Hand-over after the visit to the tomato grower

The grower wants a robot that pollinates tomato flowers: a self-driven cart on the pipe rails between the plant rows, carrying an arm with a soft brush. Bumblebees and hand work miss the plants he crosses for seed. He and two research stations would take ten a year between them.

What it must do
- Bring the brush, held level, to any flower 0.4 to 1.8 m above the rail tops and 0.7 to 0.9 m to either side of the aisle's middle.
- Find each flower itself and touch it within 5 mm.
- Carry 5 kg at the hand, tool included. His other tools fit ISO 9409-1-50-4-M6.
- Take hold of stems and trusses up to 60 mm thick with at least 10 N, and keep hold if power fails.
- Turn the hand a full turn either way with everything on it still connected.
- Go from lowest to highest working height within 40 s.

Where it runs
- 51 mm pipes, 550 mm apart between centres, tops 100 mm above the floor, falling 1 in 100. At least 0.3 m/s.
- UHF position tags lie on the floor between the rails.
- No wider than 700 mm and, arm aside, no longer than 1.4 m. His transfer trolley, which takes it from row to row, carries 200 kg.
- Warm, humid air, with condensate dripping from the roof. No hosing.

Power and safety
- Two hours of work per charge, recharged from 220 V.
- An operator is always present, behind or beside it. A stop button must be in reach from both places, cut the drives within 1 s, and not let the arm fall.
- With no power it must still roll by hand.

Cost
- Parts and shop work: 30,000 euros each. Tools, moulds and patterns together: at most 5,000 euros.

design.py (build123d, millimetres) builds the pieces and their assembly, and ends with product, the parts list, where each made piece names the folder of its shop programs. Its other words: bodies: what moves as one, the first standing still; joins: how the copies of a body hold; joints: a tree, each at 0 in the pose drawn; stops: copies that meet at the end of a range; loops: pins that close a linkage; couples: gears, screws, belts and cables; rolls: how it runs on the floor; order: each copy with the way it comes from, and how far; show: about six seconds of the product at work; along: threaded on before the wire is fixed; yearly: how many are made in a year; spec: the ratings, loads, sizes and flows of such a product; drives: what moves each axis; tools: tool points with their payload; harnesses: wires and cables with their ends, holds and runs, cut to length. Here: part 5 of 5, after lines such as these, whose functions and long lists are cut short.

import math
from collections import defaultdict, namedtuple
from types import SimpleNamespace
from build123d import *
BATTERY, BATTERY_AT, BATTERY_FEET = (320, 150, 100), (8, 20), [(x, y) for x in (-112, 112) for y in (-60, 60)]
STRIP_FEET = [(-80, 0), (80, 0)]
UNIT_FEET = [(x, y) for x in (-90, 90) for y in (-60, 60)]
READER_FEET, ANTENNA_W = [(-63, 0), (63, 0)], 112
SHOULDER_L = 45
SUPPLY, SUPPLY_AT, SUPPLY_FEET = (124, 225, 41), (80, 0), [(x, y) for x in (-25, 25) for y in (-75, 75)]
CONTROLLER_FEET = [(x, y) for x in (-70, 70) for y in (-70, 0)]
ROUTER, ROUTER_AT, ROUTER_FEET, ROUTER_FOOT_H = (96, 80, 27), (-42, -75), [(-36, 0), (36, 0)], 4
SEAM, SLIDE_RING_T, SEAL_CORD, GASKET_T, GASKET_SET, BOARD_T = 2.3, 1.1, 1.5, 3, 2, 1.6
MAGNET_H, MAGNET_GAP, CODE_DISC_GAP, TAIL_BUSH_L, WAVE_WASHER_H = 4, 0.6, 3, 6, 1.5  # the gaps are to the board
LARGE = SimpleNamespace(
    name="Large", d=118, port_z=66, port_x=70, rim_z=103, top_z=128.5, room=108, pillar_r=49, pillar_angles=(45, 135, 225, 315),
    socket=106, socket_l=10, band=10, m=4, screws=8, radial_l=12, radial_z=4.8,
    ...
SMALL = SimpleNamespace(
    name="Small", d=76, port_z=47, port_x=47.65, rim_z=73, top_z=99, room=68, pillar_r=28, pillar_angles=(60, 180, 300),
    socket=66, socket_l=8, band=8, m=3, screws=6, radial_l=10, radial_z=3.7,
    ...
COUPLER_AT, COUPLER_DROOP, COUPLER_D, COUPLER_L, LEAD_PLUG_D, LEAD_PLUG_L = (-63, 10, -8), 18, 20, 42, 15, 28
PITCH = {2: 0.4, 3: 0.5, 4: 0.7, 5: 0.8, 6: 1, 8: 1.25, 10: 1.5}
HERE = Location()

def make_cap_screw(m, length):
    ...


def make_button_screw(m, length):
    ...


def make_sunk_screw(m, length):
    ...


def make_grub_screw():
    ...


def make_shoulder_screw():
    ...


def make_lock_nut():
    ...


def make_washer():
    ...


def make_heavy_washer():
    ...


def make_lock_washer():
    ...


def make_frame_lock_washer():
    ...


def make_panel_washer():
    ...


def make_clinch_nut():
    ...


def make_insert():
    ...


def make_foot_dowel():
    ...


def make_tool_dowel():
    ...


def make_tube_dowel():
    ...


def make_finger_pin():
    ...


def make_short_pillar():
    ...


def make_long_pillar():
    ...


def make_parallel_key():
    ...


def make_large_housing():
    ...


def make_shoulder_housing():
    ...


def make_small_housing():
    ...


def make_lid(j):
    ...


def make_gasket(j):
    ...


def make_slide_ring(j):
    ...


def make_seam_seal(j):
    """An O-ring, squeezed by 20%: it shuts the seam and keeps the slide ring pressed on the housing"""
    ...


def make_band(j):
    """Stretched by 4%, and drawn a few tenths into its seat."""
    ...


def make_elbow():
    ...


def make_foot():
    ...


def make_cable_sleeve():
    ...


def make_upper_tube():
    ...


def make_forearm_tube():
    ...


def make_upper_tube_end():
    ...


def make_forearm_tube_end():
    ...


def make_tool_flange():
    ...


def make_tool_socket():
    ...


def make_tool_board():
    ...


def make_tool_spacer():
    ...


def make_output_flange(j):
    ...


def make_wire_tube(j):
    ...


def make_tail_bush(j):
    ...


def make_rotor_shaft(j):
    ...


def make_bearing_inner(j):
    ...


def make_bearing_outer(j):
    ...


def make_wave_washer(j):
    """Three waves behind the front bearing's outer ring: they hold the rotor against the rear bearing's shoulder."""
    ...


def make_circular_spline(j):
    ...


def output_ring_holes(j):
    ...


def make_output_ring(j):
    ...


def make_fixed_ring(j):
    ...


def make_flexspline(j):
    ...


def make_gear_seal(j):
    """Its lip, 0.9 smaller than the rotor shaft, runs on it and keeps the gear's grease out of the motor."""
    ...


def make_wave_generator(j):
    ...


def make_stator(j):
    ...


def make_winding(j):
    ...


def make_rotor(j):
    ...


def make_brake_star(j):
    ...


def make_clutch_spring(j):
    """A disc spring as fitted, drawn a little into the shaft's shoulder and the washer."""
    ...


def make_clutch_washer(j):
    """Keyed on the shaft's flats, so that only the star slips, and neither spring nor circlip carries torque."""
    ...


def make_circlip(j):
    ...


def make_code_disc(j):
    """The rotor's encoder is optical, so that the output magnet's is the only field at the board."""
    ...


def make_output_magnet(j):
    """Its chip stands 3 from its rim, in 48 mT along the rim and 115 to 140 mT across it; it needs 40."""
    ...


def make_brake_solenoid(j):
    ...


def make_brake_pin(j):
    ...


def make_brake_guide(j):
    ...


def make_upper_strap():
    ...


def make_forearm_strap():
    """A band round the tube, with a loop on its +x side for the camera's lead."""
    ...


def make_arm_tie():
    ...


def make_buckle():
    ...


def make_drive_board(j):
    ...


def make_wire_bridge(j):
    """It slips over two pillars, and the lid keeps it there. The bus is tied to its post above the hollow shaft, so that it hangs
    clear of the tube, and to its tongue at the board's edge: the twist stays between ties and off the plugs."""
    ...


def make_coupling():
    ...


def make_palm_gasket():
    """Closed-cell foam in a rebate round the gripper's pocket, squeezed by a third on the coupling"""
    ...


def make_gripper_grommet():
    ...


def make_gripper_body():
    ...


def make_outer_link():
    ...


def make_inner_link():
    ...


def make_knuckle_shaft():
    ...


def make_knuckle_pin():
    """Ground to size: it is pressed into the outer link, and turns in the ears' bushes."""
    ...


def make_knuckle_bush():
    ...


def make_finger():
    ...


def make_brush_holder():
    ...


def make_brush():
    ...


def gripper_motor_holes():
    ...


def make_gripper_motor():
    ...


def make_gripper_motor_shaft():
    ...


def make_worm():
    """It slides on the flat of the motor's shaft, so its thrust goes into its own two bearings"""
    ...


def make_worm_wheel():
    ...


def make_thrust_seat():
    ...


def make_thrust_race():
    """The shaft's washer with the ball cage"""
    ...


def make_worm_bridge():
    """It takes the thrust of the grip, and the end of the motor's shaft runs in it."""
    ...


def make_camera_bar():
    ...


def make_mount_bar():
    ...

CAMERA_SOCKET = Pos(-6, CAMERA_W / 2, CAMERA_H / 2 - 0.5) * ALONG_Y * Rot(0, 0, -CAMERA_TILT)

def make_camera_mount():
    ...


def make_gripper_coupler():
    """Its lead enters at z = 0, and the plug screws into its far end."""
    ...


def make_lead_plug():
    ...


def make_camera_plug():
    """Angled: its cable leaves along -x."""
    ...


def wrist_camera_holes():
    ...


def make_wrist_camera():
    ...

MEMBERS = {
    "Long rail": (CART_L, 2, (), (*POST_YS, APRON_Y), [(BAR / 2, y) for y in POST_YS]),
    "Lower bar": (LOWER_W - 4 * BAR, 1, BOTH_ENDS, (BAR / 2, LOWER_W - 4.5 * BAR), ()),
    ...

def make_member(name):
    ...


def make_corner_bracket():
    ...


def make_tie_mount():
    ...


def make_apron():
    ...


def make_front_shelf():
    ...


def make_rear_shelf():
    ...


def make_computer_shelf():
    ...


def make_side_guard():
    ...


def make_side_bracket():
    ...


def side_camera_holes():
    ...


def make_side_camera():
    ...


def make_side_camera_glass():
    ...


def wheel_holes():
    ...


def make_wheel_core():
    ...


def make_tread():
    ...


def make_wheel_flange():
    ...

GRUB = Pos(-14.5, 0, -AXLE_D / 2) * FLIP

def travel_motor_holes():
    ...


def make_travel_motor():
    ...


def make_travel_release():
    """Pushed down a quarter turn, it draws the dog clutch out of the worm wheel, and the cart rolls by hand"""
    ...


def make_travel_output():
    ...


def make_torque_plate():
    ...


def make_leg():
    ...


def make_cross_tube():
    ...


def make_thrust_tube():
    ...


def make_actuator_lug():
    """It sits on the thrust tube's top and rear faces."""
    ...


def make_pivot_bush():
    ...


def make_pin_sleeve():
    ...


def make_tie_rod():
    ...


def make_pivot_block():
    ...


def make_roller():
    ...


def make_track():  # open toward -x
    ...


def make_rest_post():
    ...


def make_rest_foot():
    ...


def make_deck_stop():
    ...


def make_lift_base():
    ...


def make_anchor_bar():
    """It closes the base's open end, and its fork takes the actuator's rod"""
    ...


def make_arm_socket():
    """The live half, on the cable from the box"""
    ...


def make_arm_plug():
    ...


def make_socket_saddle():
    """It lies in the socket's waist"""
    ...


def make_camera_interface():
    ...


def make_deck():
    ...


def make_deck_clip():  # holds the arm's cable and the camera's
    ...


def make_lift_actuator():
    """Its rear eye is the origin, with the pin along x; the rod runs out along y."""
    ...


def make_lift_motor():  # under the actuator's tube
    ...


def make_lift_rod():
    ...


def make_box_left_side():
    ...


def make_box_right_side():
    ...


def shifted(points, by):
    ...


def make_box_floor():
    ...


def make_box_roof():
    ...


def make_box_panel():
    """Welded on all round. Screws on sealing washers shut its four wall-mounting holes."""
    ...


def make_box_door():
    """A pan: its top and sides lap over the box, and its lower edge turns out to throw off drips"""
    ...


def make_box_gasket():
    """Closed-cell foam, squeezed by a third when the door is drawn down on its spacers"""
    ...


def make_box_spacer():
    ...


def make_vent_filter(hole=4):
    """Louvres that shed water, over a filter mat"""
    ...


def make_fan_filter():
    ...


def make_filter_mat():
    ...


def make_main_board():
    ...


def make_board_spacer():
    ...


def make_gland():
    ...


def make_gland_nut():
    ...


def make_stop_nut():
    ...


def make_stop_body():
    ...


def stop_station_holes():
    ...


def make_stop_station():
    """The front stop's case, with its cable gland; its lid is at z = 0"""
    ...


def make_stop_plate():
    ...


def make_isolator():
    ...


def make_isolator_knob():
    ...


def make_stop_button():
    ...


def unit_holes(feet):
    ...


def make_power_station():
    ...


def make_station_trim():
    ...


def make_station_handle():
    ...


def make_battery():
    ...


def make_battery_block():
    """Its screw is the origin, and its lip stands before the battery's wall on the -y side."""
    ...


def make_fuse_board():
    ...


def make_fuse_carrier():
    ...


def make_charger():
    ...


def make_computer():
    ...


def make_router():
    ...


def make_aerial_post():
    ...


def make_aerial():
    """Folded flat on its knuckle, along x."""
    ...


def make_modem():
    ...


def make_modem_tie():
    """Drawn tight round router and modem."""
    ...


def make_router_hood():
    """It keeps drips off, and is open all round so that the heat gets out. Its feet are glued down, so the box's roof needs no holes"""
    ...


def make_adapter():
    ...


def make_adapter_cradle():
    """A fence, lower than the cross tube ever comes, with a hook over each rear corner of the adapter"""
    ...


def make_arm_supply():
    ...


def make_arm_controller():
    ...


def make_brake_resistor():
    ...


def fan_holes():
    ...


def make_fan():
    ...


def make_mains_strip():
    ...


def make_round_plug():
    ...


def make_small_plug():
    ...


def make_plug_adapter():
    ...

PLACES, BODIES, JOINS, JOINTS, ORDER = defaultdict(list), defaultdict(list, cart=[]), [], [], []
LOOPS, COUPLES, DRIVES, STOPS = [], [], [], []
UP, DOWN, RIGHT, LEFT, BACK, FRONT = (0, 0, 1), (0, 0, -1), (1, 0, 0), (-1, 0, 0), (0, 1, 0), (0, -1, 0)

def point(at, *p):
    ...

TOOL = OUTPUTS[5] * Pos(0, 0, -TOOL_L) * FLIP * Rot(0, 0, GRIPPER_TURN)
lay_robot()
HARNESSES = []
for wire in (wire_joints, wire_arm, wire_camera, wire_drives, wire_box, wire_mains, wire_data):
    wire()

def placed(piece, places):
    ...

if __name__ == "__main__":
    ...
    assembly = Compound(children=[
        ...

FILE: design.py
        *placed(make_grub_screw(), PLACES["Grub screw"]),  # Grub screw
        *placed(make_parallel_key(), PLACES["Parallel key"]),  # Parallel key
        *placed(make_wheel_core(), PLACES["Wheel core"]),  # Wheel core
        *placed(make_tread(), PLACES["Tread"]),  # Tread
        *placed(make_wheel_flange(), PLACES["Wheel flange"]),  # Wheel flange
        *placed(make_sunk_screw(6, 20), PLACES["Sunk screw M6x20"]),  # Sunk screw M6x20
        *placed(make_sunk_screw(8, 25), PLACES["Sunk screw M8x25"]),  # Sunk screw M8x25
        *placed(make_heavy_washer(), PLACES["Heavy washer"]),  # Heavy washer
        *placed(make_cap_screw(8, 30), PLACES["Cap screw M8x30"]),  # Cap screw M8x30
        *placed(make_travel_motor(), PLACES["Travel motor"]),  # Travel motor
        *placed(make_travel_output(), PLACES["Travel output"]),  # Travel output
        *placed(make_torque_plate(), PLACES["Torque plate"]),  # Torque plate
        *placed(make_cap_screw(6, 16), PLACES["Cap screw M6x16"]),  # Cap screw M6x16
        *placed(make_apron(), PLACES["Apron"]),  # Apron
        *placed(make_charger(), PLACES["Charger"]),  # Charger
        *placed(make_washer(), PLACES["Washer"]),  # Washer
        *placed(make_cap_screw(8, 16), PLACES["Cap screw M8x16"]),  # Cap screw M8x16
        *placed(make_member("Low post"), PLACES["Low post"]),  # Low post
        *placed(make_member("Middle rail"), PLACES["Middle rail"]),  # Middle rail
        *placed(make_member("Shelf bar"), PLACES["Shelf bar"]),  # Shelf bar
        *placed(make_member("Wide bar"), PLACES["Wide bar"]),  # Wide bar
        *placed(make_corner_bracket(), PLACES["Corner bracket"]),  # Corner bracket
        *placed(make_member("Upper post"), PLACES["Upper post"]),  # Upper post
        *placed(make_front_shelf(), PLACES["Front shelf"]),  # Front shelf
        *placed(make_power_station(), PLACES["Power station"]),  # Power station
        *placed(make_station_handle(), PLACES["Station handle"]),  # Station handle
        *placed(make_station_trim(), PLACES["Station trim"]),  # Station trim
        *placed(make_mains_strip(), PLACES["Mains strip"]),  # Mains strip
        *placed(make_round_plug(), PLACES["Round plug"]),  # Round plug
        *placed(make_small_plug(), PLACES["Small plug"]),  # Small plug
        *placed(make_plug_adapter(), PLACES["Plug adapter"]),  # Plug adapter
        *placed(make_rear_shelf(), PLACES["Rear shelf"]),  # Rear shelf
        *placed(make_battery(), PLACES["Battery"]),  # Battery
        *placed(make_member("Upper bar"), PLACES["Upper bar"]),  # Upper bar
        *placed(make_computer(), PLACES["Computer"]),  # Computer
        *placed(make_member("Tower post"), PLACES["Tower post"]),  # Tower post
        *placed(make_side_guard(), PLACES["Side guard"]),  # Side guard
        *placed(make_button_screw(8, 12), PLACES["Button screw M8x12"]),  # Button screw M8x12
        *placed(make_side_bracket(), PLACES["Side bracket"]),  # Side bracket
        *placed(make_side_camera(), PLACES["Side camera"]),  # Side camera
        *placed(make_side_camera_glass(), PLACES["Side camera glass"]),  # Side camera glass
        *placed(make_cap_screw(3, 8), PLACES["Cap screw M3x8"]),  # Cap screw M3x8
        *placed(make_box_floor(), PLACES["Box floor"]),  # Box floor
        *placed(make_clinch_nut(), PLACES["Clinch nut"]),  # Clinch nut
        *placed(make_box_left_side(), PLACES["Box left side"]),  # Box left side
        *placed(make_box_right_side(), PLACES["Box right side"]),  # Box right side
        *placed(make_box_roof(), PLACES["Box roof"]),  # Box roof
        *placed(make_lock_washer(), PLACES["Lock washer"]),  # Lock washer
        *placed(make_button_screw(5, 10), PLACES["Button screw M5x10"]),  # Button screw M5x10
        *placed(make_gland(), PLACES["Gland"]),  # Gland
        *placed(make_gland_nut(), PLACES["Gland nut"]),  # Gland nut
        *placed(make_router(), PLACES["Router"]),  # Router
        *placed(make_button_screw(4, 8), PLACES["Button screw M4x8"]),  # Button screw M4x8
        *placed(make_arm_supply(), PLACES["Arm supply"]),  # Arm supply
        *placed(make_board_spacer(), PLACES["Board spacer"]),  # Board spacer
        *placed(make_main_board(), PLACES["Main board"]),  # Main board
        *placed(make_arm_controller(), PLACES["Arm controller"]),  # Arm controller
        *placed(make_brake_resistor(), PLACES["Brake resistor"]),  # Brake resistor
        *placed(make_fan(), PLACES["Fan"]),  # Fan
        *placed(make_fan_filter(), PLACES["Fan filter"]),  # Fan filter
        *placed(make_vent_filter(), PLACES["Vent filter"]),  # Vent filter
        *placed(make_filter_mat(), PLACES["Filter mat"]),  # Filter mat
        *placed(make_stop_body(), PLACES["Stop body"]),  # Stop body
        *placed(make_stop_button(), PLACES["Stop button"]),  # Stop button
        *placed(make_stop_nut(), PLACES["Stop nut"]),  # Stop nut
        *placed(make_frame_lock_washer(), PLACES["Frame lock washer"]),  # Frame lock washer
        *placed(make_tie_mount(), PLACES["Tie mount"]),  # Tie mount
        *placed(make_lift_base(), PLACES["Lift base"]),  # Lift base
        *placed(make_pivot_block(), PLACES["Pivot block"]),  # Pivot block
        *placed(make_cap_screw(6, 25), PLACES["Cap screw M6x25"]),  # Cap screw M6x25
        *placed(make_rest_post(), PLACES["Rest post"]),  # Rest post
        *placed(make_rest_foot(), PLACES["Rest foot"]),  # Rest foot
        *placed(make_cap_screw(6, 55), PLACES["Cap screw M6x55"]),  # Cap screw M6x55
        *placed(make_cross_tube(), PLACES["Cross tube"]),  # Cross tube
        *placed(make_leg(), PLACES["Leg"]),  # Leg
        *placed(make_pivot_bush(), PLACES["Pivot bush"]),  # Pivot bush
        *placed(make_shoulder_screw(), PLACES["Shoulder screw"]),  # Shoulder screw
        *placed(make_lock_nut(), PLACES["Lock nut"]),  # Lock nut
        *placed(make_pin_sleeve(), PLACES["Pin sleeve"]),  # Pin sleeve
        *placed(make_roller(), PLACES["Roller"]),  # Roller
        *placed(make_thrust_tube(), PLACES["Thrust tube"]),  # Thrust tube
        *placed(make_actuator_lug(), PLACES["Actuator lug"]),  # Actuator lug
        *placed(make_lift_actuator(), PLACES["Lift actuator"]),  # Lift actuator
        *placed(make_lift_motor(), PLACES["Lift motor"]),  # Lift motor
        *placed(make_lift_rod(), PLACES["Lift rod"]),  # Lift rod
        *placed(make_tie_rod(), PLACES["Tie rod"]),  # Tie rod
        *placed(make_track(), PLACES["Track"]),  # Track
        *placed(make_cap_screw(6, 50), PLACES["Cap screw M6x50"]),  # Cap screw M6x50
        *placed(make_deck(), PLACES["Deck"]),  # Deck
        *placed(make_deck_stop(), PLACES["Deck stop"]),  # Deck stop
        *placed(make_button_screw(6, 10), PLACES["Button screw M6x10"]),  # Button screw M6x10
        *placed(make_foot_dowel(), PLACES["Foot dowel"]),  # Foot dowel
        *placed(make_cap_screw(8, 20), PLACES["Cap screw M8x20"]),  # Cap screw M8x20
        *placed(make_adapter(), PLACES["Adapter"]),  # Adapter
        *placed(make_adapter_cradle(), PLACES["Adapter cradle"]),  # Adapter cradle
        *placed(make_deck_clip(), PLACES["Deck clip"]),  # Deck clip
        *placed(make_large_housing(), PLACES["Large housing"]),  # Large housing
        *placed(make_stator(LARGE), PLACES["Large stator"]),  # Large stator
        *placed(make_winding(LARGE), PLACES["Large winding"]),  # Large winding
        *placed(make_rotor_shaft(LARGE), PLACES["Large rotor shaft"]),  # Large rotor shaft
        *placed(make_rotor(LARGE), PLACES["Large rotor"]),  # Large rotor
        *placed(make_tail_bush(LARGE), PLACES["Large tail bush"]),  # Large tail bush
        *placed(make_bearing_inner(LARGE), PLACES["Large bearing inner"]),  # Large bearing inner
        *placed(make_bearing_outer(LARGE), PLACES["Large bearing outer"]),  # Large bearing outer
        *placed(make_flexspline(LARGE), PLACES["Large flexspline"]),  # Large flexspline
        *placed(make_fixed_ring(LARGE), PLACES["Large fixed ring"]),  # Large fixed ring
        *placed(make_output_ring(LARGE), PLACES["Large output ring"]),  # Large output ring
        *placed(make_circular_spline(LARGE), PLACES["Large circular spline"]),  # Large circular spline
        *placed(make_wave_generator(LARGE), PLACES["Large wave generator"]),  # Large wave generator
        *placed(make_gear_seal(LARGE), PLACES["Large gear seal"]),  # Large gear seal
        *placed(make_cap_screw(4, 30), PLACES["Cap screw M4x30"]),  # Cap screw M4x30
        *placed(make_output_flange(LARGE), PLACES["Large output flange"]),  # Large output flange
        *placed(make_wire_tube(LARGE), PLACES["Large wire tube"]),  # Large wire tube
        *placed(make_wave_washer(LARGE), PLACES["Large wave washer"]),  # Large wave washer
        *placed(make_slide_ring(LARGE), PLACES["Large slide ring"]),  # Large slide ring
        *placed(make_seam_seal(LARGE), PLACES["Large seam seal"]),  # Large seam seal
        *placed(make_clutch_spring(LARGE), PLACES["Large clutch spring"]),  # Large clutch spring
        *placed(make_clutch_washer(LARGE), PLACES["Large clutch washer"]),  # Large clutch washer
        *placed(make_brake_star(LARGE), PLACES["Large brake star"]),  # Large brake star
        *placed(make_circlip(LARGE), PLACES["Large circlip"]),  # Large circlip
        *placed(make_code_disc(LARGE), PLACES["Large code disc"]),  # Large code disc
        *placed(make_output_magnet(LARGE), PLACES["Large output magnet"]),  # Large output magnet
        *placed(make_brake_solenoid(LARGE), PLACES["Large brake solenoid"]),  # Large brake solenoid
        *placed(make_brake_pin(LARGE), PLACES["Large brake pin"]),  # Large brake pin
        *placed(make_brake_guide(LARGE), PLACES["Large brake guide"]),  # Large brake guide
        *placed(make_button_screw(3, 16), PLACES["Button screw M3x16"]),  # Button screw M3x16
        *placed(make_cap_screw(2, 5), PLACES["Cap screw M2x5"]),  # Cap screw M2x5
        *placed(make_short_pillar(), PLACES["Short pillar"]),  # Short pillar
        *placed(make_drive_board(LARGE), PLACES["Large drive board"]),  # Large drive board
        *placed(make_long_pillar(), PLACES["Long pillar"]),  # Long pillar
        *placed(make_shoulder_housing(), PLACES["Shoulder housing"]),  # Shoulder housing
        *placed(make_sunk_screw(4, 12), PLACES["Sunk screw M4x12"]),  # Sunk screw M4x12
        *placed(make_band(LARGE), PLACES["Large band"]),  # Large band
        *placed(make_upper_tube(), PLACES["Upper tube"]),  # Upper tube
        *placed(make_upper_tube_end(), PLACES["Upper tube end"]),  # Upper tube end
        *placed(make_tube_dowel(), PLACES["Tube dowel"]),  # Tube dowel
        *placed(make_elbow(), PLACES["Elbow"]),  # Elbow
        *placed(make_forearm_tube(), PLACES["Forearm tube"]),  # Forearm tube
        *placed(make_forearm_tube_end(), PLACES["Forearm tube end"]),  # Forearm tube end
        *placed(make_small_housing(), PLACES["Small housing"]),  # Small housing
        *placed(make_stator(SMALL), PLACES["Small stator"]),  # Small stator
        *placed(make_winding(SMALL), PLACES["Small winding"]),  # Small winding
        *placed(make_rotor_shaft(SMALL), PLACES["Small rotor shaft"]),  # Small rotor shaft
        *placed(make_rotor(SMALL), PLACES["Small rotor"]),  # Small rotor
        *placed(make_tail_bush(SMALL), PLACES["Small tail bush"]),  # Small tail bush
        *placed(make_bearing_inner(SMALL), PLACES["Small bearing inner"]),  # Small bearing inner
        *placed(make_bearing_outer(SMALL), PLACES["Small bearing outer"]),  # Small bearing outer
        *placed(make_flexspline(SMALL), PLACES["Small flexspline"]),  # Small flexspline
        *placed(make_fixed_ring(SMALL), PLACES["Small fixed ring"]),  # Small fixed ring
        *placed(make_output_ring(SMALL), PLACES["Small output ring"]),  # Small output ring
        *placed(make_circular_spline(SMALL), PLACES["Small circular spline"]),  # Small circular spline
        *placed(make_wave_generator(SMALL), PLACES["Small wave generator"]),  # Small wave generator
        *placed(make_gear_seal(SMALL), PLACES["Small gear seal"]),  # Small gear seal
        *placed(make_cap_screw(3, 20), PLACES["Cap screw M3x20"]),  # Cap screw M3x20
        *placed(make_output_flange(SMALL), PLACES["Small output flange"]),  # Small output flange
        *placed(make_wire_tube(SMALL), PLACES["Small wire tube"]),  # Small wire tube
        *placed(make_wave_washer(SMALL), PLACES["Small wave washer"]),  # Small wave washer
        *placed(make_slide_ring(SMALL), PLACES["Small slide ring"]),  # Small slide ring
        *placed(make_seam_seal(SMALL), PLACES["Small seam seal"]),  # Small seam seal
        *placed(make_clutch_spring(SMALL), PLACES["Small clutch spring"]),  # Small clutch spring
        *placed(make_clutch_washer(SMALL), PLACES["Small clutch washer"]),  # Small clutch washer
        *placed(make_brake_star(SMALL), PLACES["Small brake star"]),  # Small brake star
        *placed(make_circlip(SMALL), PLACES["Small circlip"]),  # Small circlip
        *placed(make_code_disc(SMALL), PLACES["Small code disc"]),  # Small code disc
        *placed(make_output_magnet(SMALL), PLACES["Small output magnet"]),  # Small output magnet
        *placed(make_brake_solenoid(SMALL), PLACES["Small brake solenoid"]),  # Small brake solenoid
        *placed(make_brake_pin(SMALL), PLACES["Small brake pin"]),  # Small brake pin
        *placed(make_brake_guide(SMALL), PLACES["Small brake guide"]),  # Small brake guide
        *placed(make_cap_screw(2, 12), PLACES["Cap screw M2x12"]),  # Cap screw M2x12
        *placed(make_drive_board(SMALL), PLACES["Small drive board"]),  # Small drive board
        *placed(make_sunk_screw(3, 10), PLACES["Sunk screw M3x10"]),  # Sunk screw M3x10
        *placed(make_band(SMALL), PLACES["Small band"]),  # Small band
        *placed(make_tool_flange(), PLACES["Tool flange"]),  # Tool flange
        *placed(make_tool_socket(), PLACES["Tool socket"]),  # Tool socket
        *placed(make_tool_spacer(), PLACES["Tool spacer"]),  # Tool spacer
        *placed(make_tool_board(), PLACES["Tool board"]),  # Tool board
        *placed(make_foot(), PLACES["Foot"]),  # Foot
        *placed(make_cable_sleeve(), PLACES["Cable sleeve"]),  # Cable sleeve
        *placed(make_gasket(LARGE), PLACES["Large gasket"]),  # Large gasket
        *placed(make_lid(LARGE), PLACES["Large lid"]),  # Large lid
        *placed(make_gasket(SMALL), PLACES["Small gasket"]),  # Small gasket
        *placed(make_lid(SMALL), PLACES["Small lid"]),  # Small lid
        *placed(make_tool_dowel(), PLACES["Tool dowel"]),  # Tool dowel
        *placed(make_coupling(), PLACES["Coupling"]),  # Coupling
        *placed(make_gripper_body(), PLACES["Gripper body"]),  # Gripper body
        *placed(make_insert(), PLACES["Insert"]),  # Insert
        *placed(make_gripper_motor(), PLACES["Gripper motor"]),  # Gripper motor
        *placed(make_gripper_motor_shaft(), PLACES["Gripper motor shaft"]),  # Gripper motor shaft
        *placed(make_worm(), PLACES["Worm"]),  # Worm
        *placed(make_thrust_seat(), PLACES["Thrust seat"]),  # Thrust seat
        *placed(make_thrust_race(), PLACES["Thrust race"]),  # Thrust race
        *placed(make_worm_bridge(), PLACES["Worm bridge"]),  # Worm bridge
        *placed(make_button_screw(3, 12), PLACES["Button screw M3x12"]),  # Button screw M3x12
        *placed(make_worm_wheel(), PLACES["Worm wheel"]),  # Worm wheel
        *placed(make_finger(), PLACES["Finger"]),  # Finger
        *placed(make_outer_link(), PLACES["Outer link"]),  # Outer link
        *placed(make_finger_pin(), PLACES["Finger pin"]),  # Finger pin
        *placed(make_inner_link(), PLACES["Inner link"]),  # Inner link
        *placed(make_knuckle_pin(), PLACES["Knuckle pin"]),  # Knuckle pin
        *placed(make_knuckle_shaft(), PLACES["Knuckle shaft"]),  # Knuckle shaft
        *placed(make_knuckle_bush(), PLACES["Knuckle bush"]),  # Knuckle bush
        *placed(make_brush_holder(), PLACES["Brush holder"]),  # Brush holder
        *placed(make_lead_plug(), PLACES["Lead plug"]),  # Lead plug
        *placed(make_camera_plug(), PLACES["Camera plug"]),  # Camera plug
        *placed(make_tool_socket(), PLACES["Data socket"]),  # Data socket
        *placed(make_anchor_bar(), PLACES["Anchor bar"]),  # Anchor bar
        *placed(make_cap_screw(8, 35), PLACES["Cap screw M8x35"]),  # Cap screw M8x35
        *placed(make_computer_shelf(), PLACES["Computer shelf"]),  # Computer shelf
        *placed(make_battery_block(), PLACES["Battery block"]),  # Battery block
        *placed(make_fuse_board(), PLACES["Fuse board"]),  # Fuse board
        *placed(make_fuse_carrier(), PLACES["Fuse carrier"]),  # Fuse carrier
        *placed(make_modem(), PLACES["Modem"]),  # Modem
        *placed(make_modem_tie(), PLACES["Modem tie"]),  # Modem tie
        *placed(make_router_hood(), PLACES["Router hood"]),  # Router hood
        *placed(make_aerial(), PLACES["Aerial"]),  # Aerial
        *placed(make_aerial_post(), PLACES["Aerial post"]),  # Aerial post
        *placed(make_brush(), PLACES["Brush"]),  # Brush
        *placed(make_cap_screw(4, 16), PLACES["Cap screw M4x16"]),  # Cap screw M4x16
        *placed(make_camera_mount(), PLACES["Camera mount"]),  # Camera mount
        *placed(make_gripper_coupler(), PLACES["Gripper coupler"]),  # Gripper coupler
        *placed(make_wrist_camera(), PLACES["Wrist camera"]),  # Wrist camera
        *placed(make_mount_bar(), PLACES["Mount bar"]),  # Mount bar
        *placed(make_camera_bar(), PLACES["Camera bar"]),  # Camera bar
        *placed(make_upper_strap(), PLACES["Upper strap"]),  # Upper strap
        *placed(make_arm_tie(), PLACES["Arm tie"]),  # Arm tie
        *placed(make_forearm_strap(), PLACES["Forearm strap"]),  # Forearm strap
        *placed(make_buckle(), PLACES["Buckle"]),  # Buckle
        *placed(make_box_panel(), PLACES["Box panel"]),  # Box panel
        *placed(make_box_door(), PLACES["Box door"]),  # Box door
        *placed(make_box_gasket(), PLACES["Box gasket"]),  # Box gasket
        *placed(make_panel_washer(), PLACES["Panel washer"]),  # Panel washer
        *placed(make_box_spacer(), PLACES["Box spacer"]),  # Box spacer

        *placed(make_button_screw(4, 12), PLACES["Button screw M4x12"]),  # Button screw M4x12
        *placed(make_button_screw(5, 12), PLACES["Button screw M5x12"]),  # Button screw M5x12
        *placed(make_isolator(), PLACES["Isolator"]),  # Isolator
        *placed(make_isolator_knob(), PLACES["Isolator knob"]),  # Isolator knob
        *placed(make_stop_station(), PLACES["Stop station"]),  # Stop station
        *placed(make_stop_button(), PLACES["Front stop button"]),  # Front stop button
        *placed(make_stop_plate(), PLACES["Stop plate"]),  # Stop plate
        *placed(make_travel_release(), PLACES["Travel release"]),  # Travel release
        *placed(make_palm_gasket(), PLACES["Palm gasket"]),  # Palm gasket
        *placed(make_gripper_grommet(), PLACES["Gripper grommet"]),  # Gripper grommet
        *placed(make_wire_bridge(LARGE), PLACES["Large wire bridge"]),  # Large wire bridge
        *placed(make_wire_bridge(SMALL), PLACES["Small wire bridge"]),  # Small wire bridge
        *placed(make_arm_socket(), PLACES["Arm socket"]),  # Arm socket
        *placed(make_arm_plug(), PLACES["Arm plug"]),  # Arm plug
        *placed(make_socket_saddle(), PLACES["Socket saddle"]),  # Socket saddle
        *placed(make_camera_interface(), PLACES["Camera interface"]),  # Camera interface
    ])


def made(material, finish, *names):
    return {name: {"folder": name.lower().replace(" ", "_"), "material": material, "finish": finish} for name in names}


def bought(what, material, finish, grams, *threads, **more):
    return {"bought": what, "material": material, "finish": finish, "grams": grams, **({"threads": sum(threads, [])} if threads else {}), **more}


def thread(d, at, length, male=False, pitch=None):
    return [{"male": male, "d": d, "pitch": pitch or PITCH[d], "from": point(at), "to": point(at, 0, 0, -length)}]


def threads(*patterns):
    return [t for h in patterns if h.thread for at in h.places for t in thread(h.d, at, h.thread)]


def joint_pieces(j, gear, motor, bearing, grams):
    n, g = j.name, iter(grams)
    solenoid = f"pull solenoid 12 V 2 W with return spring and hardened {j.guide.pin} mm pin, frame {j.solenoid[0]}, stroke 3"
    return {
        **made("aluminium A356", GREY, f"{n} housing"),
        **made("PA12", "#a3d2e2 paint", f"{n} lid"),
        **made("foam", "grey rubber", f"{n} gasket"),
        **made("PTFE", "white plastic", f"{n} slide ring"),
        f"{n} seam seal": {"bought": f"ORING {j.gear}x{SEAL_CORD}"},
        **made(ALUMINIUM, "aluminium", f"{n} output flange", f"{n} wire tube"),
        **made("steel C45", "bright steel", f"{n} rotor shaft", f"{n} brake guide"),
        **made("stainless steel 304", "stainless steel", f"{n} brake star"),
        **made("phosphor bronze", "bronze", f"{n} clutch washer"),
        **made("PA12", "white plastic", f"{n} wire bridge"),
        **made("FR4", "green", f"{n} drive board"),
        f"{n} band": bought(f"flat sealing band {0.96 * (j.d - 2):.0f} x {j.band} x 1, stretched on", "rubber EPDM", "#8c9094 rubber" if j is LARGE else "#2c2c2e rubber", j.m),
        f"{n} flexspline": bought(gear, "alloy steel", "bright steel", next(g)),
        f"{n} fixed ring": bought(gear, "bearing steel", "grey steel", next(g)),
        f"{n} output ring": bought(gear, "bearing steel", "bright steel", next(g), threads(output_ring_holes(j))),
        f"{n} circular spline": bought(gear, "alloy steel", "blackened steel", next(g)),
        f"{n} wave generator": bought(gear, "alloy steel", "grey steel", next(g)),
        f"{n} gear seal": bought(gear, "rubber NBR", "black rubber", next(g)),
        f"{n} stator": bought(motor, "laminated silicon steel", "steel", next(g)),
        f"{n} winding": bought(motor, "copper, potted", "copper", next(g)),
        f"{n} rotor": bought(motor, "steel ring with neodymium magnets", "nickel", next(g)),
        f"{n} bearing inner": {"bought": bearing},
        f"{n} bearing outer": {"bought": bearing},
        f"{n} clutch spring": bought(f"disc spring {j.clutch.d} x {j.tail + 0.4} x {j.clutch.thick}, free height {j.clutch.free}", "spring steel",
                                     "blackened steel", 3.4 if j is LARGE else 0.4, flexible=True),
        f"{n} circlip": bought(f"circlip DIN 471 {j.tail} x {j.circlip}", "spring steel", "blackened steel", 1.6 if j is LARGE else 0.6, flexible=True),
        f"{n} wave washer": bought(f"wave washer for a {j.bearing[1]} bearing seat, free height 3, {150 if j is LARGE else 60} N at {WAVE_WASHER_H}",
                                   "spring steel", "blackened steel", next(g), flexible=True),
        f"{n} tail bush": bought(f"thin-wall plain bush {j.tube} x {j.tube + 1} x {TAIL_BUSH_L}, dry running to 4 m/s", "PTFE compound", "black plastic", next(g)),
        f"{n} code disc": bought(f"reflective optical code disc {j.code_disc} on its hub, track radius {j.code_r}, incremental, 75 lines per inch", "aluminium", "chrome", next(g)),
        f"{n} output magnet": bought(f"ring magnet N42 {j.magnet} x {j.tube - 1} x {MAGNET_H}, magnetised across", "neodymium", "nickel", next(g)),
        f"{n} brake solenoid": bought(solenoid, "steel and copper", "zinc steel", next(g)),
        f"{n} brake pin": bought(solenoid, "steel", "bright steel", j.guide.pin - 1),
    }


ALUMINIUM, GREY, BLACK = "aluminium 6061-T6", "#a4a6a8 paint", "#1d1f23 paint"
SCREW_STANDARDS = {"Cap": "ISO4762", "Button": "ISO7380", "Sunk": "ISO10642"}
WHEEL = "polyurethane drive wheel 205 x 70, bore 20 with keyway"
PILLOW = "cast pillow block with 20 mm insert bearing and grub screw"
TRAVEL = "worm gear motor 24 V 120 W, 40 rpm, 13 N m, hollow shaft 20, self-locking, with freewheel clutch and lever, and quadrature Hall encoder"
LIFT = "electric linear actuator 24 V, 6000 N, 5 mm/s, stroke 150, 625 between eyes, parallel motor, end switches, position potentiometer"
GRIP_MOTOR = "planetary gear motor 25 mm, 24 V 6 W, 150 rpm, 0.25 N m, flatted shaft 4 x 30, with RS-485 driver and encoder"
WORM_THRUST = "thrust ball bearing F4-9M, 4 x 9 x 4, 900 N"
VENT = "louvred filter grille 92 x 92 for an 80 mm vent, with mat, IP54"
POWER_STATION = "portable power station 1000 Wh, 220 V 1000 W, with battery protection, thermistor and fuse"
DEPTH_CAMERA = "stereo depth camera 90 x 25 x 25, USB 5 V 3 W"
STOP_BUTTON = "emergency stop button 22 mm, 40 mm head, twist release, 2 NC, IP65, round contact block"
STOP_CASE = "emergency stop station 68 x 68 x 56 with cable gland, 40 mm head, twist release, 2 NC, IP65"
MAIN_SWITCH = "rotary isolator switch for a 22 mm hole, 2 poles, 32 V DC 25 A, quarter turn with detents, IP65"
WIRELESS = "wireless router 12 V 6 W with two folding aerials"
FUSED_TERMINALS = "fused terminal module on its carrier, 2 poles, 32 V, with 12 A blade fuse"
STRAP = "hook and loop cable strap 38 wide with buckle"

product = {
    "name": "Greenhouse tomato robot",
    "yearly": 10,
    "pieces": {
        **made("aluminium 6063-T6", "aluminium", *MEMBERS),
        **made("aluminium 6063-T6", "#6c6f74 paint", "Side guard"),
        **made("phenolic laminate", "#5a2a1c plastic", "Apron", "Front shelf", "Rear shelf", "Computer shelf"),
        **made("PA12", "#ead9c0 plastic", "Battery block"),
        **made(ALUMINIUM, "aluminium", "Reader plate", "Torque plate", "Stop plate", "Wheel flange", "Foot", "Upper tube", "Upper tube end", "Forearm tube",
               "Forearm tube end", "Tool flange", "Camera bar", "Mount bar"),
        **made(ALUMINIUM, BLACK, "Lift base", "Anchor bar", "Pivot block", "Track", "Rest foot", "Rest post", "Deck stop",
               "Coupling", "Gripper body", "Outer link", "Inner link"),
        **made(ALUMINIUM, "#55585e paint", "Deck", "Finger"),
        **made("aluminium A356", GREY, "Shoulder housing", "Elbow"),
        **made("steel C45", "zinc steel", "Axle"),
        **made("alloy steel 42CrMo4", "blackened steel", "Tie rod"),
        **made("alloy steel 42CrMo4", "bright steel", "Worm"),
        **made("stainless steel 420", "bright steel", "Knuckle shaft", "Knuckle pin"),
        **made("phosphor bronze", "bronze", "Worm wheel"),
        **made("brass C360", BLACK, "Worm bridge"),
        **made("foam", "black rubber", "Box gasket", "Palm gasket"),
        **made("structural steel S355", BLACK, "Leg", "Cross tube", "Thrust tube", "Actuator lug"),
        **made("acetal (POM)", "black plastic", "Roller"),
        **made("steel DC01", "#c9c9c4 paint", "Box floor", "Box roof", "Box left side", "Box right side", "Box panel", "Box door"),
        **made("PA12", "black plastic", "Camera mount", "Deck clip", "Socket saddle", "Adapter cradle"),
        **made("FR4", "green", "Main board", "Tool board"),
        **made("PA12", "white plastic", "Brush holder", "Router hood"),
        **made("PA12", "#f2bb1d plastic", "Side bracket"),
        **joint_pieces(LARGE, "strain wave reducer, hat unit 25 with crossed roller bearing, 100 to 1, 108 N m average, 157 N m peak",
                       "frameless torque motor 85 x 16, bore 51, 48 V, 1.7 N m, 3100 rpm", "BEARING 6805",
                       (110, 380, 390, 220, 170, 4, 202, 185, 140, 0.8, 0.3, 11, 12, 18)),
        **joint_pieces(SMALL, "strain wave reducer, hat unit 14 with crossed roller bearing, 100 to 1, 11 N m average, 28 N m peak",
                       "frameless torque motor 50 x 8, bore 26, 48 V, 0.25 N m, 3500 rpm", "BEARING 6802",
                       (42, 130, 85, 48, 30, 1, 48, 42, 33, 0.4, 0.2, 4, 4, 10)),
        **{name: {"bought": f"{SCREW_STANDARDS[name.split()[0]]} {name.split()[-1]}", "finish": "zinc steel"} for name in PLACES if " screw M" in name},
        "Grub screw": {"bought": "ISO4026 M6x6"},
        "Washer": {"bought": "ISO7089 M8"},
        "Clinch nut": {"bought": "CLINCH M5"},
        "Insert": {"bought": "INSERT M4x8"},
        "Foot dowel": {"bought": "ISO2338 8x16"},
        "Tool dowel": {"bought": "ISO2338 6x10"},
        "Tube dowel": {"bought": "ISO2338 4x8"},
        "Finger pin": {"bought": "ISO2338 4x26"},
        "Lock nut": {"bought": "ISO7040 M10"},
        "Shoulder screw": bought("shoulder screw ISO 7379 12 x 45, M10", "alloy steel", "zinc steel", 65, thread(10, Pos(0, 0, -SHOULDER_L), 16, True)),
        "Pivot bush": bought("flanged bush 12 x 16 x 22, solid CuZn25Al5 with graphite plugs, 100 MPa", "bronze", "bronze", 17),  # 82 MPa at its edge, lift down
        "Knuckle bush": bought("sintered bush 4 x 6 x 6", "sintered bronze", "bronze", 0.6),
        "Tool spacer": bought("nylon washer 3.2 x 6 x 1", "PA6", "white plastic", 0.05),
        "Pin sleeve": bought("headed steel sleeve 12 x 16 x 22", "steel", "blackened steel", 17),
        "Heavy washer": bought("heavy washer DIN 7349 8.4 x 21 x 4", "steel", "zinc steel", 9),
        "Lock washer": bought("toothed lock washer DIN 6797 A 5.3", "spring steel", "zinc steel", 0.2),
        "Frame lock washer": bought("toothed lock washer DIN 6797 A 8.4", "spring steel", "zinc steel", 0.6),
        "Panel washer": bought("large nylon washer 5.3 x 20 x 1.5", "PA6", "white plastic", 0.5),
        "Slot nut": bought("T-slot nut for profile, slot 8, M8, slide-in, with a spring ball that keeps its place", "mild steel", "zinc steel", 12, thread(8, HERE, 6.4)),
        "Corner bracket": bought("die-cast corner bracket 38 x 38 x 28 for slot 8", "aluminium", "aluminium", 35),
        "Tie mount": bought("push-in cable tie mount for slot 8", "PA6", "black plastic", 1.2),
        "Reader spacer": bought("aluminium spacer 8.4 x 16 x 15", "aluminium", "aluminium", 6),
        "Parallel key": bought("parallel key DIN 6885 A 6 x 6 x 32", "steel C45", "bright steel", 9),
        "Short pillar": bought("male-female hexagon standoff M3 x 15 + 6", "brass", "brass", 3, thread(3, HERE, 6, True), thread(3, Pos(0, 0, 15), 7)),
        "Long pillar": bought("male-female hexagon standoff M3 x 20 + 6", "brass", "brass", 4, thread(3, HERE, 6, True), thread(3, Pos(0, 0, 20), 7)),
        "Board spacer": bought("hexagon standoff M3 x 15", "brass", "brass", 2.5, thread(3, Pos(0, 0, 15), 15)),
        "Wheel core": bought(WHEEL, "aluminium", "#f4c81c paint", 2100, threads(wheel_holes())),
        "Tread": bought(WHEEL, "polyurethane", "#f4bc2c plastic", 740),
        "Pillow block": bought(PILLOW, "cast iron", "green paint", 588),
        "Pillow ring": bought(PILLOW, "bearing steel 100Cr6", "bright steel", 72, thread(6, GRUB * Pos(0, 0, 4.1), 4.1)),
        "Travel motor": bought(TRAVEL, "aluminium and steel", "dark grey paint", 3800, threads(travel_motor_holes())),
        "Travel output": bought(TRAVEL, "steel and bronze", "bright steel", 700),
        "Travel release": bought(TRAVEL, "steel", "red paint", 110),
        "Lift actuator": bought(LIFT, "aluminium and zinc", "aluminium", 1450),
        "Lift motor": bought(LIFT, "steel", "zinc steel", 600),
        "Lift rod": bought(LIFT, "stainless steel", "chrome", 660),
        "Power station": bought(POWER_STATION, "ABS and cells", "black plastic", 10500, threads(unit_holes(UNIT_FEET))),
        "Station trim": bought(POWER_STATION, "ABS", "#f0501e plastic", 9),
        "Station handle": bought(POWER_STATION, "ABS", "#f0501e plastic", 32),
        "Battery": bought("LiFePO4 battery 24 V 30 Ah with protection, thermistor and 12 A fuse", "ABS and cells", "#e2cba4 plastic", 7000,
                          threads(unit_holes(BATTERY_FEET))),
        "Charger": bought("battery charger 220 V to 24 V, 10 A, double insulated", "ABS V0", "black plastic", 1500, threads(unit_holes(UNIT_FEET))),
        "Computer": bought("fanless industrial computer 19 V 90 W", "aluminium", "#70747a paint", 3000, threads(unit_holes(UNIT_FEET))),
        "Router": bought(WIRELESS, "ABS", "black plastic", 220, threads(unit_holes(ROUTER_FEET))),
        "Aerial post": bought(WIRELESS, "brass", "nickel", 3),
        "Aerial": bought(WIRELESS, "TPE", "black plastic", 7),
        "Modem": bought("4G modem, USB 5 V 2.5 W", "ABS", "#26282c plastic", 60),
        "Modem tie": bought("cable tie 4.8 x 300", "PA6", "#b4bcc8 plastic", 1.5),
        "Fuse board": bought(FUSED_TERMINALS, "FR4 and PA6", "#7fc08a plastic", 30),
        "Fuse carrier": bought(FUSED_TERMINALS, "PA6", "black plastic", 25),
        "Tag reader": bought("UHF RFID floor tag reader 12 V 2 W, antenna underneath, range 300, wireless link", "ABS", "#16204a plastic", 180, threads(unit_holes(READER_FEET))),
        "Adapter": bought("desktop power adapter 220 V to 19 V, 120 W", "PC V0", "black plastic", 420),
        "Mains strip": bought("mains strip 220 V 10 A, ten sockets, with overload fuse", "PC V0", "white plastic", 450, threads(unit_holes(STRIP_FEET))),
        "Round plug": bought("angled mains plug GB 1002, 10 A", "PVC", "black plastic", 30),
        "Small plug": bought("small angled mains plug GB 1002, 6 A", "PVC", "black plastic", 15),
        "Plug adapter": bought("plug-in adapter 220 V to 12 V, 12 W", "PC V0", "white plastic", 35),
        "Side camera": bought(DEPTH_CAMERA, "aluminium", "aluminium", 68, threads(side_camera_holes())),
        "Side camera glass": bought(DEPTH_CAMERA, "glass", "black plastic", 4),
        "Wrist camera": bought("short-range depth camera 42 x 42 x 16, 100BASE-T1, fed over its pair, 24 V 2 W", "aluminium", "#45474b paint", 45, threads(wrist_camera_holes()),
                               thread(8, CAMERA_SOCKET, 7, pitch=1)),
        "Arm supply": bought("switching supply 220 V to 48 V, 600 W, with fuse and shrouded terminals", "aluminium", "aluminium", 950, threads(unit_holes(SUPPLY_FEET))),
        "Arm controller": bought("embedded motion computer 24 V 15 W", "aluminium", BLACK, 700,
                                 threads(unit_holes(shifted(CONTROLLER_FEET, (0, 35))))),
        "Brake resistor": bought("aluminium-clad resistor 10 ohm 100 W", "aluminium", "aluminium", 250, threads(unit_holes([(-70, 0), (70, 0)]))),
        "Fan": bought("fan 80 x 25, 24 V 2 W", "PBT", "black plastic", 80, threads(fan_holes())),
        "Fan filter": bought(VENT, "ABS V0", "#c9c9c4 plastic", 45),
        "Vent filter": bought(VENT, "ABS V0", "#c9c9c4 plastic", 45, threads(fan_holes())),
        "Filter mat": bought(VENT, "felt", "white felt", 2),
        "Gland": bought("cable gland M16 with lock nut", "PA6", "black plastic", 6, thread(16, HERE, 8, True, 1.5)),
        "Gland nut": bought("cable gland lock nut M16 x 1.5", "PA6", "black plastic", 1, thread(16, Pos(0, 0, 5), 5, False, 1.5)),
        "Stop body": bought(STOP_BUTTON, "PA6", "yellow plastic", 35, thread(22, HERE, 13, True, 1.5)),
        "Stop button": bought(STOP_BUTTON, "PA6", "red plastic", 14),
        "Stop nut": bought("panel nut M22 x 1.5", "PA6", "grey plastic", 2, thread(22, Pos(0, 0, 5), 5, False, 1.5)),
        "Stop station": bought(STOP_CASE, "PC", "yellow plastic", 130, threads(stop_station_holes())),
        "Front stop button": bought(STOP_CASE, "PA6", "red plastic", 14),
        "Isolator": bought(MAIN_SWITCH, "PA6", "yellow plastic", 60, thread(22, HERE, 13, True, 1.5)),
        "Isolator knob": bought(MAIN_SWITCH, "PA6", "red plastic", 12),
        "Box spacer": bought("aluminium spacer 5.3 x 8 x 4", "aluminium", "aluminium", 0.3),
        "Arm socket": bought("screened cable socket M17, 8 pins, 14 A, 160 V, keyed, IP67", "zinc and PA6", "nickel", 55),
        "Arm plug": bought("screened cable plug M17, 8 pins, 14 A, 160 V, keyed, with locking ring, IP67", "zinc and PA6", "nickel", 55),
        "Camera interface": bought("potted USB adapter for 100BASE-T1, 5 V 0.7 A, which feeds the pair with 24 V; M8 socket, screw ears", "PVC", "black plastic", 22),
        "Gripper grommet": bought("plug grommet for a 7 mm hole and 4 mm cable", "rubber EPDM", "black rubber", 0.4),
        "Cable sleeve": bought("cable bend sleeve 7 x 10", "rubber", "dark grey rubber", 4),
        "Tool socket": bought("panel socket M8, 8 pins, press-in", "brass", "nickel", 5),
        "Upper strap": bought("hook and loop cable strap 38 wide", "fabric", "#33363b fabric", 8),
        "Forearm strap": bought(STRAP, "fabric", "black fabric", 8),
        "Buckle": bought(STRAP, "acetal", "#1fc39a plastic", 3),
        "Arm tie": bought("cable tie 3 x 300", "PA6", "black plastic", 1),
        "Gripper motor": bought(GRIP_MOTOR, "steel", "zinc steel", 95, threads(gripper_motor_holes())),
        "Gripper motor shaft": bought(GRIP_MOTOR, "steel", "bright steel", 4),
        "Gripper coupler": bought("wireable cable socket M12, 8 pins, IP67", "brass contacts in TPU", "#f4b41c plastic", 18,
                                  thread(12, Pos(0, 0, COUPLER_L), 8, False, 1)),
        "Lead plug": bought("moulded plug M12, 8 pins, of the tool lead", "brass contacts in TPU", "black plastic", 9, thread(12, HERE, 7, True, 1)),
        "Camera plug": bought("moulded angled plug M8, IEC 63171-6, of the camera's lead", "brass contacts in TPU", "black plastic", 5, thread(8, HERE, 6, True, 1)),
        "Data socket": bought("panel socket M8, IEC 63171-6, one pair, press-in", "brass", "nickel", 5),
        "Thrust seat": bought(WORM_THRUST, "bearing steel", "bright steel", 0.5),
        "Thrust race": bought(WORM_THRUST, "bearing steel", "bright steel", 0.9),
        "Brush": bought("pollen brush head, goat hair, ferrule 5.5", "hair", "#c8a078 felt", 2),
    },
    "bodies": BODIES,
    "joins": JOINS,
    "joints": JOINTS,
    "stops": STOPS,
    "loops": LOOPS,
    "couples": COUPLES,
    # Travel and lift have no brakes: their worm and screw lock themselves
    "drives": [{"joint": "travel", "by": ["Travel motor-1", "Travel output-1"], "rated": 13, "peak": 26, "speed": 240, "brake": True},
               {"joint": "lift", "by": ["Lift actuator-1", "Lift rod-1"], "rated": 6000, "peak": 6000, "speed": 5, "brake": True}, *DRIVES],
    "tools": [{"on": "Tool flange-1", "at": point(TOOL), "payload_kg": 5}],
    # On the floor it runs on its flanges; in the row the treads run on pipe rails
    "rolls": {"along": BACK, "driven_by": "travel",
              "wheels": [["front wheels", "Wheel flange-1", "Wheel flange-2"], ["travel", "Wheel flange-3", "Wheel flange-4"]]},
    "harnesses": HARNESSES,
    "order": ORDER,
    "show": [{"move": {"travel": 130, "lift": 50}, "seconds": 1.4},
             {"move": {"base": -14, "shoulder": 55, "elbow": 35, "wrist 1": 25, "wrist 2": 10, "wrist 3": 30, "grip": 30}, "seconds": 1.5},
             {"move": {"wrist 2": -5, "wrist 3": -10, "grip": 8}, "seconds": 0.5},
             {"move": {"wrist 2": 15, "wrist 3": 30, "grip": 30}, "seconds": 0.5},
             {"move": {"base": 15, "shoulder": 70, "elbow": 75, "wrist 1": 45, "lift": 0}, "seconds": 1.2},
             {"move": {"base": 0, "shoulder": 0, "elbow": 0, "wrist 1": 0, "wrist 2": 0, "wrist 3": 0, "grip": 0, "travel": 0}, "seconds": 1.4}],
    "spec": {"grams": 160000, "volts": 220, "watts": 350},
}
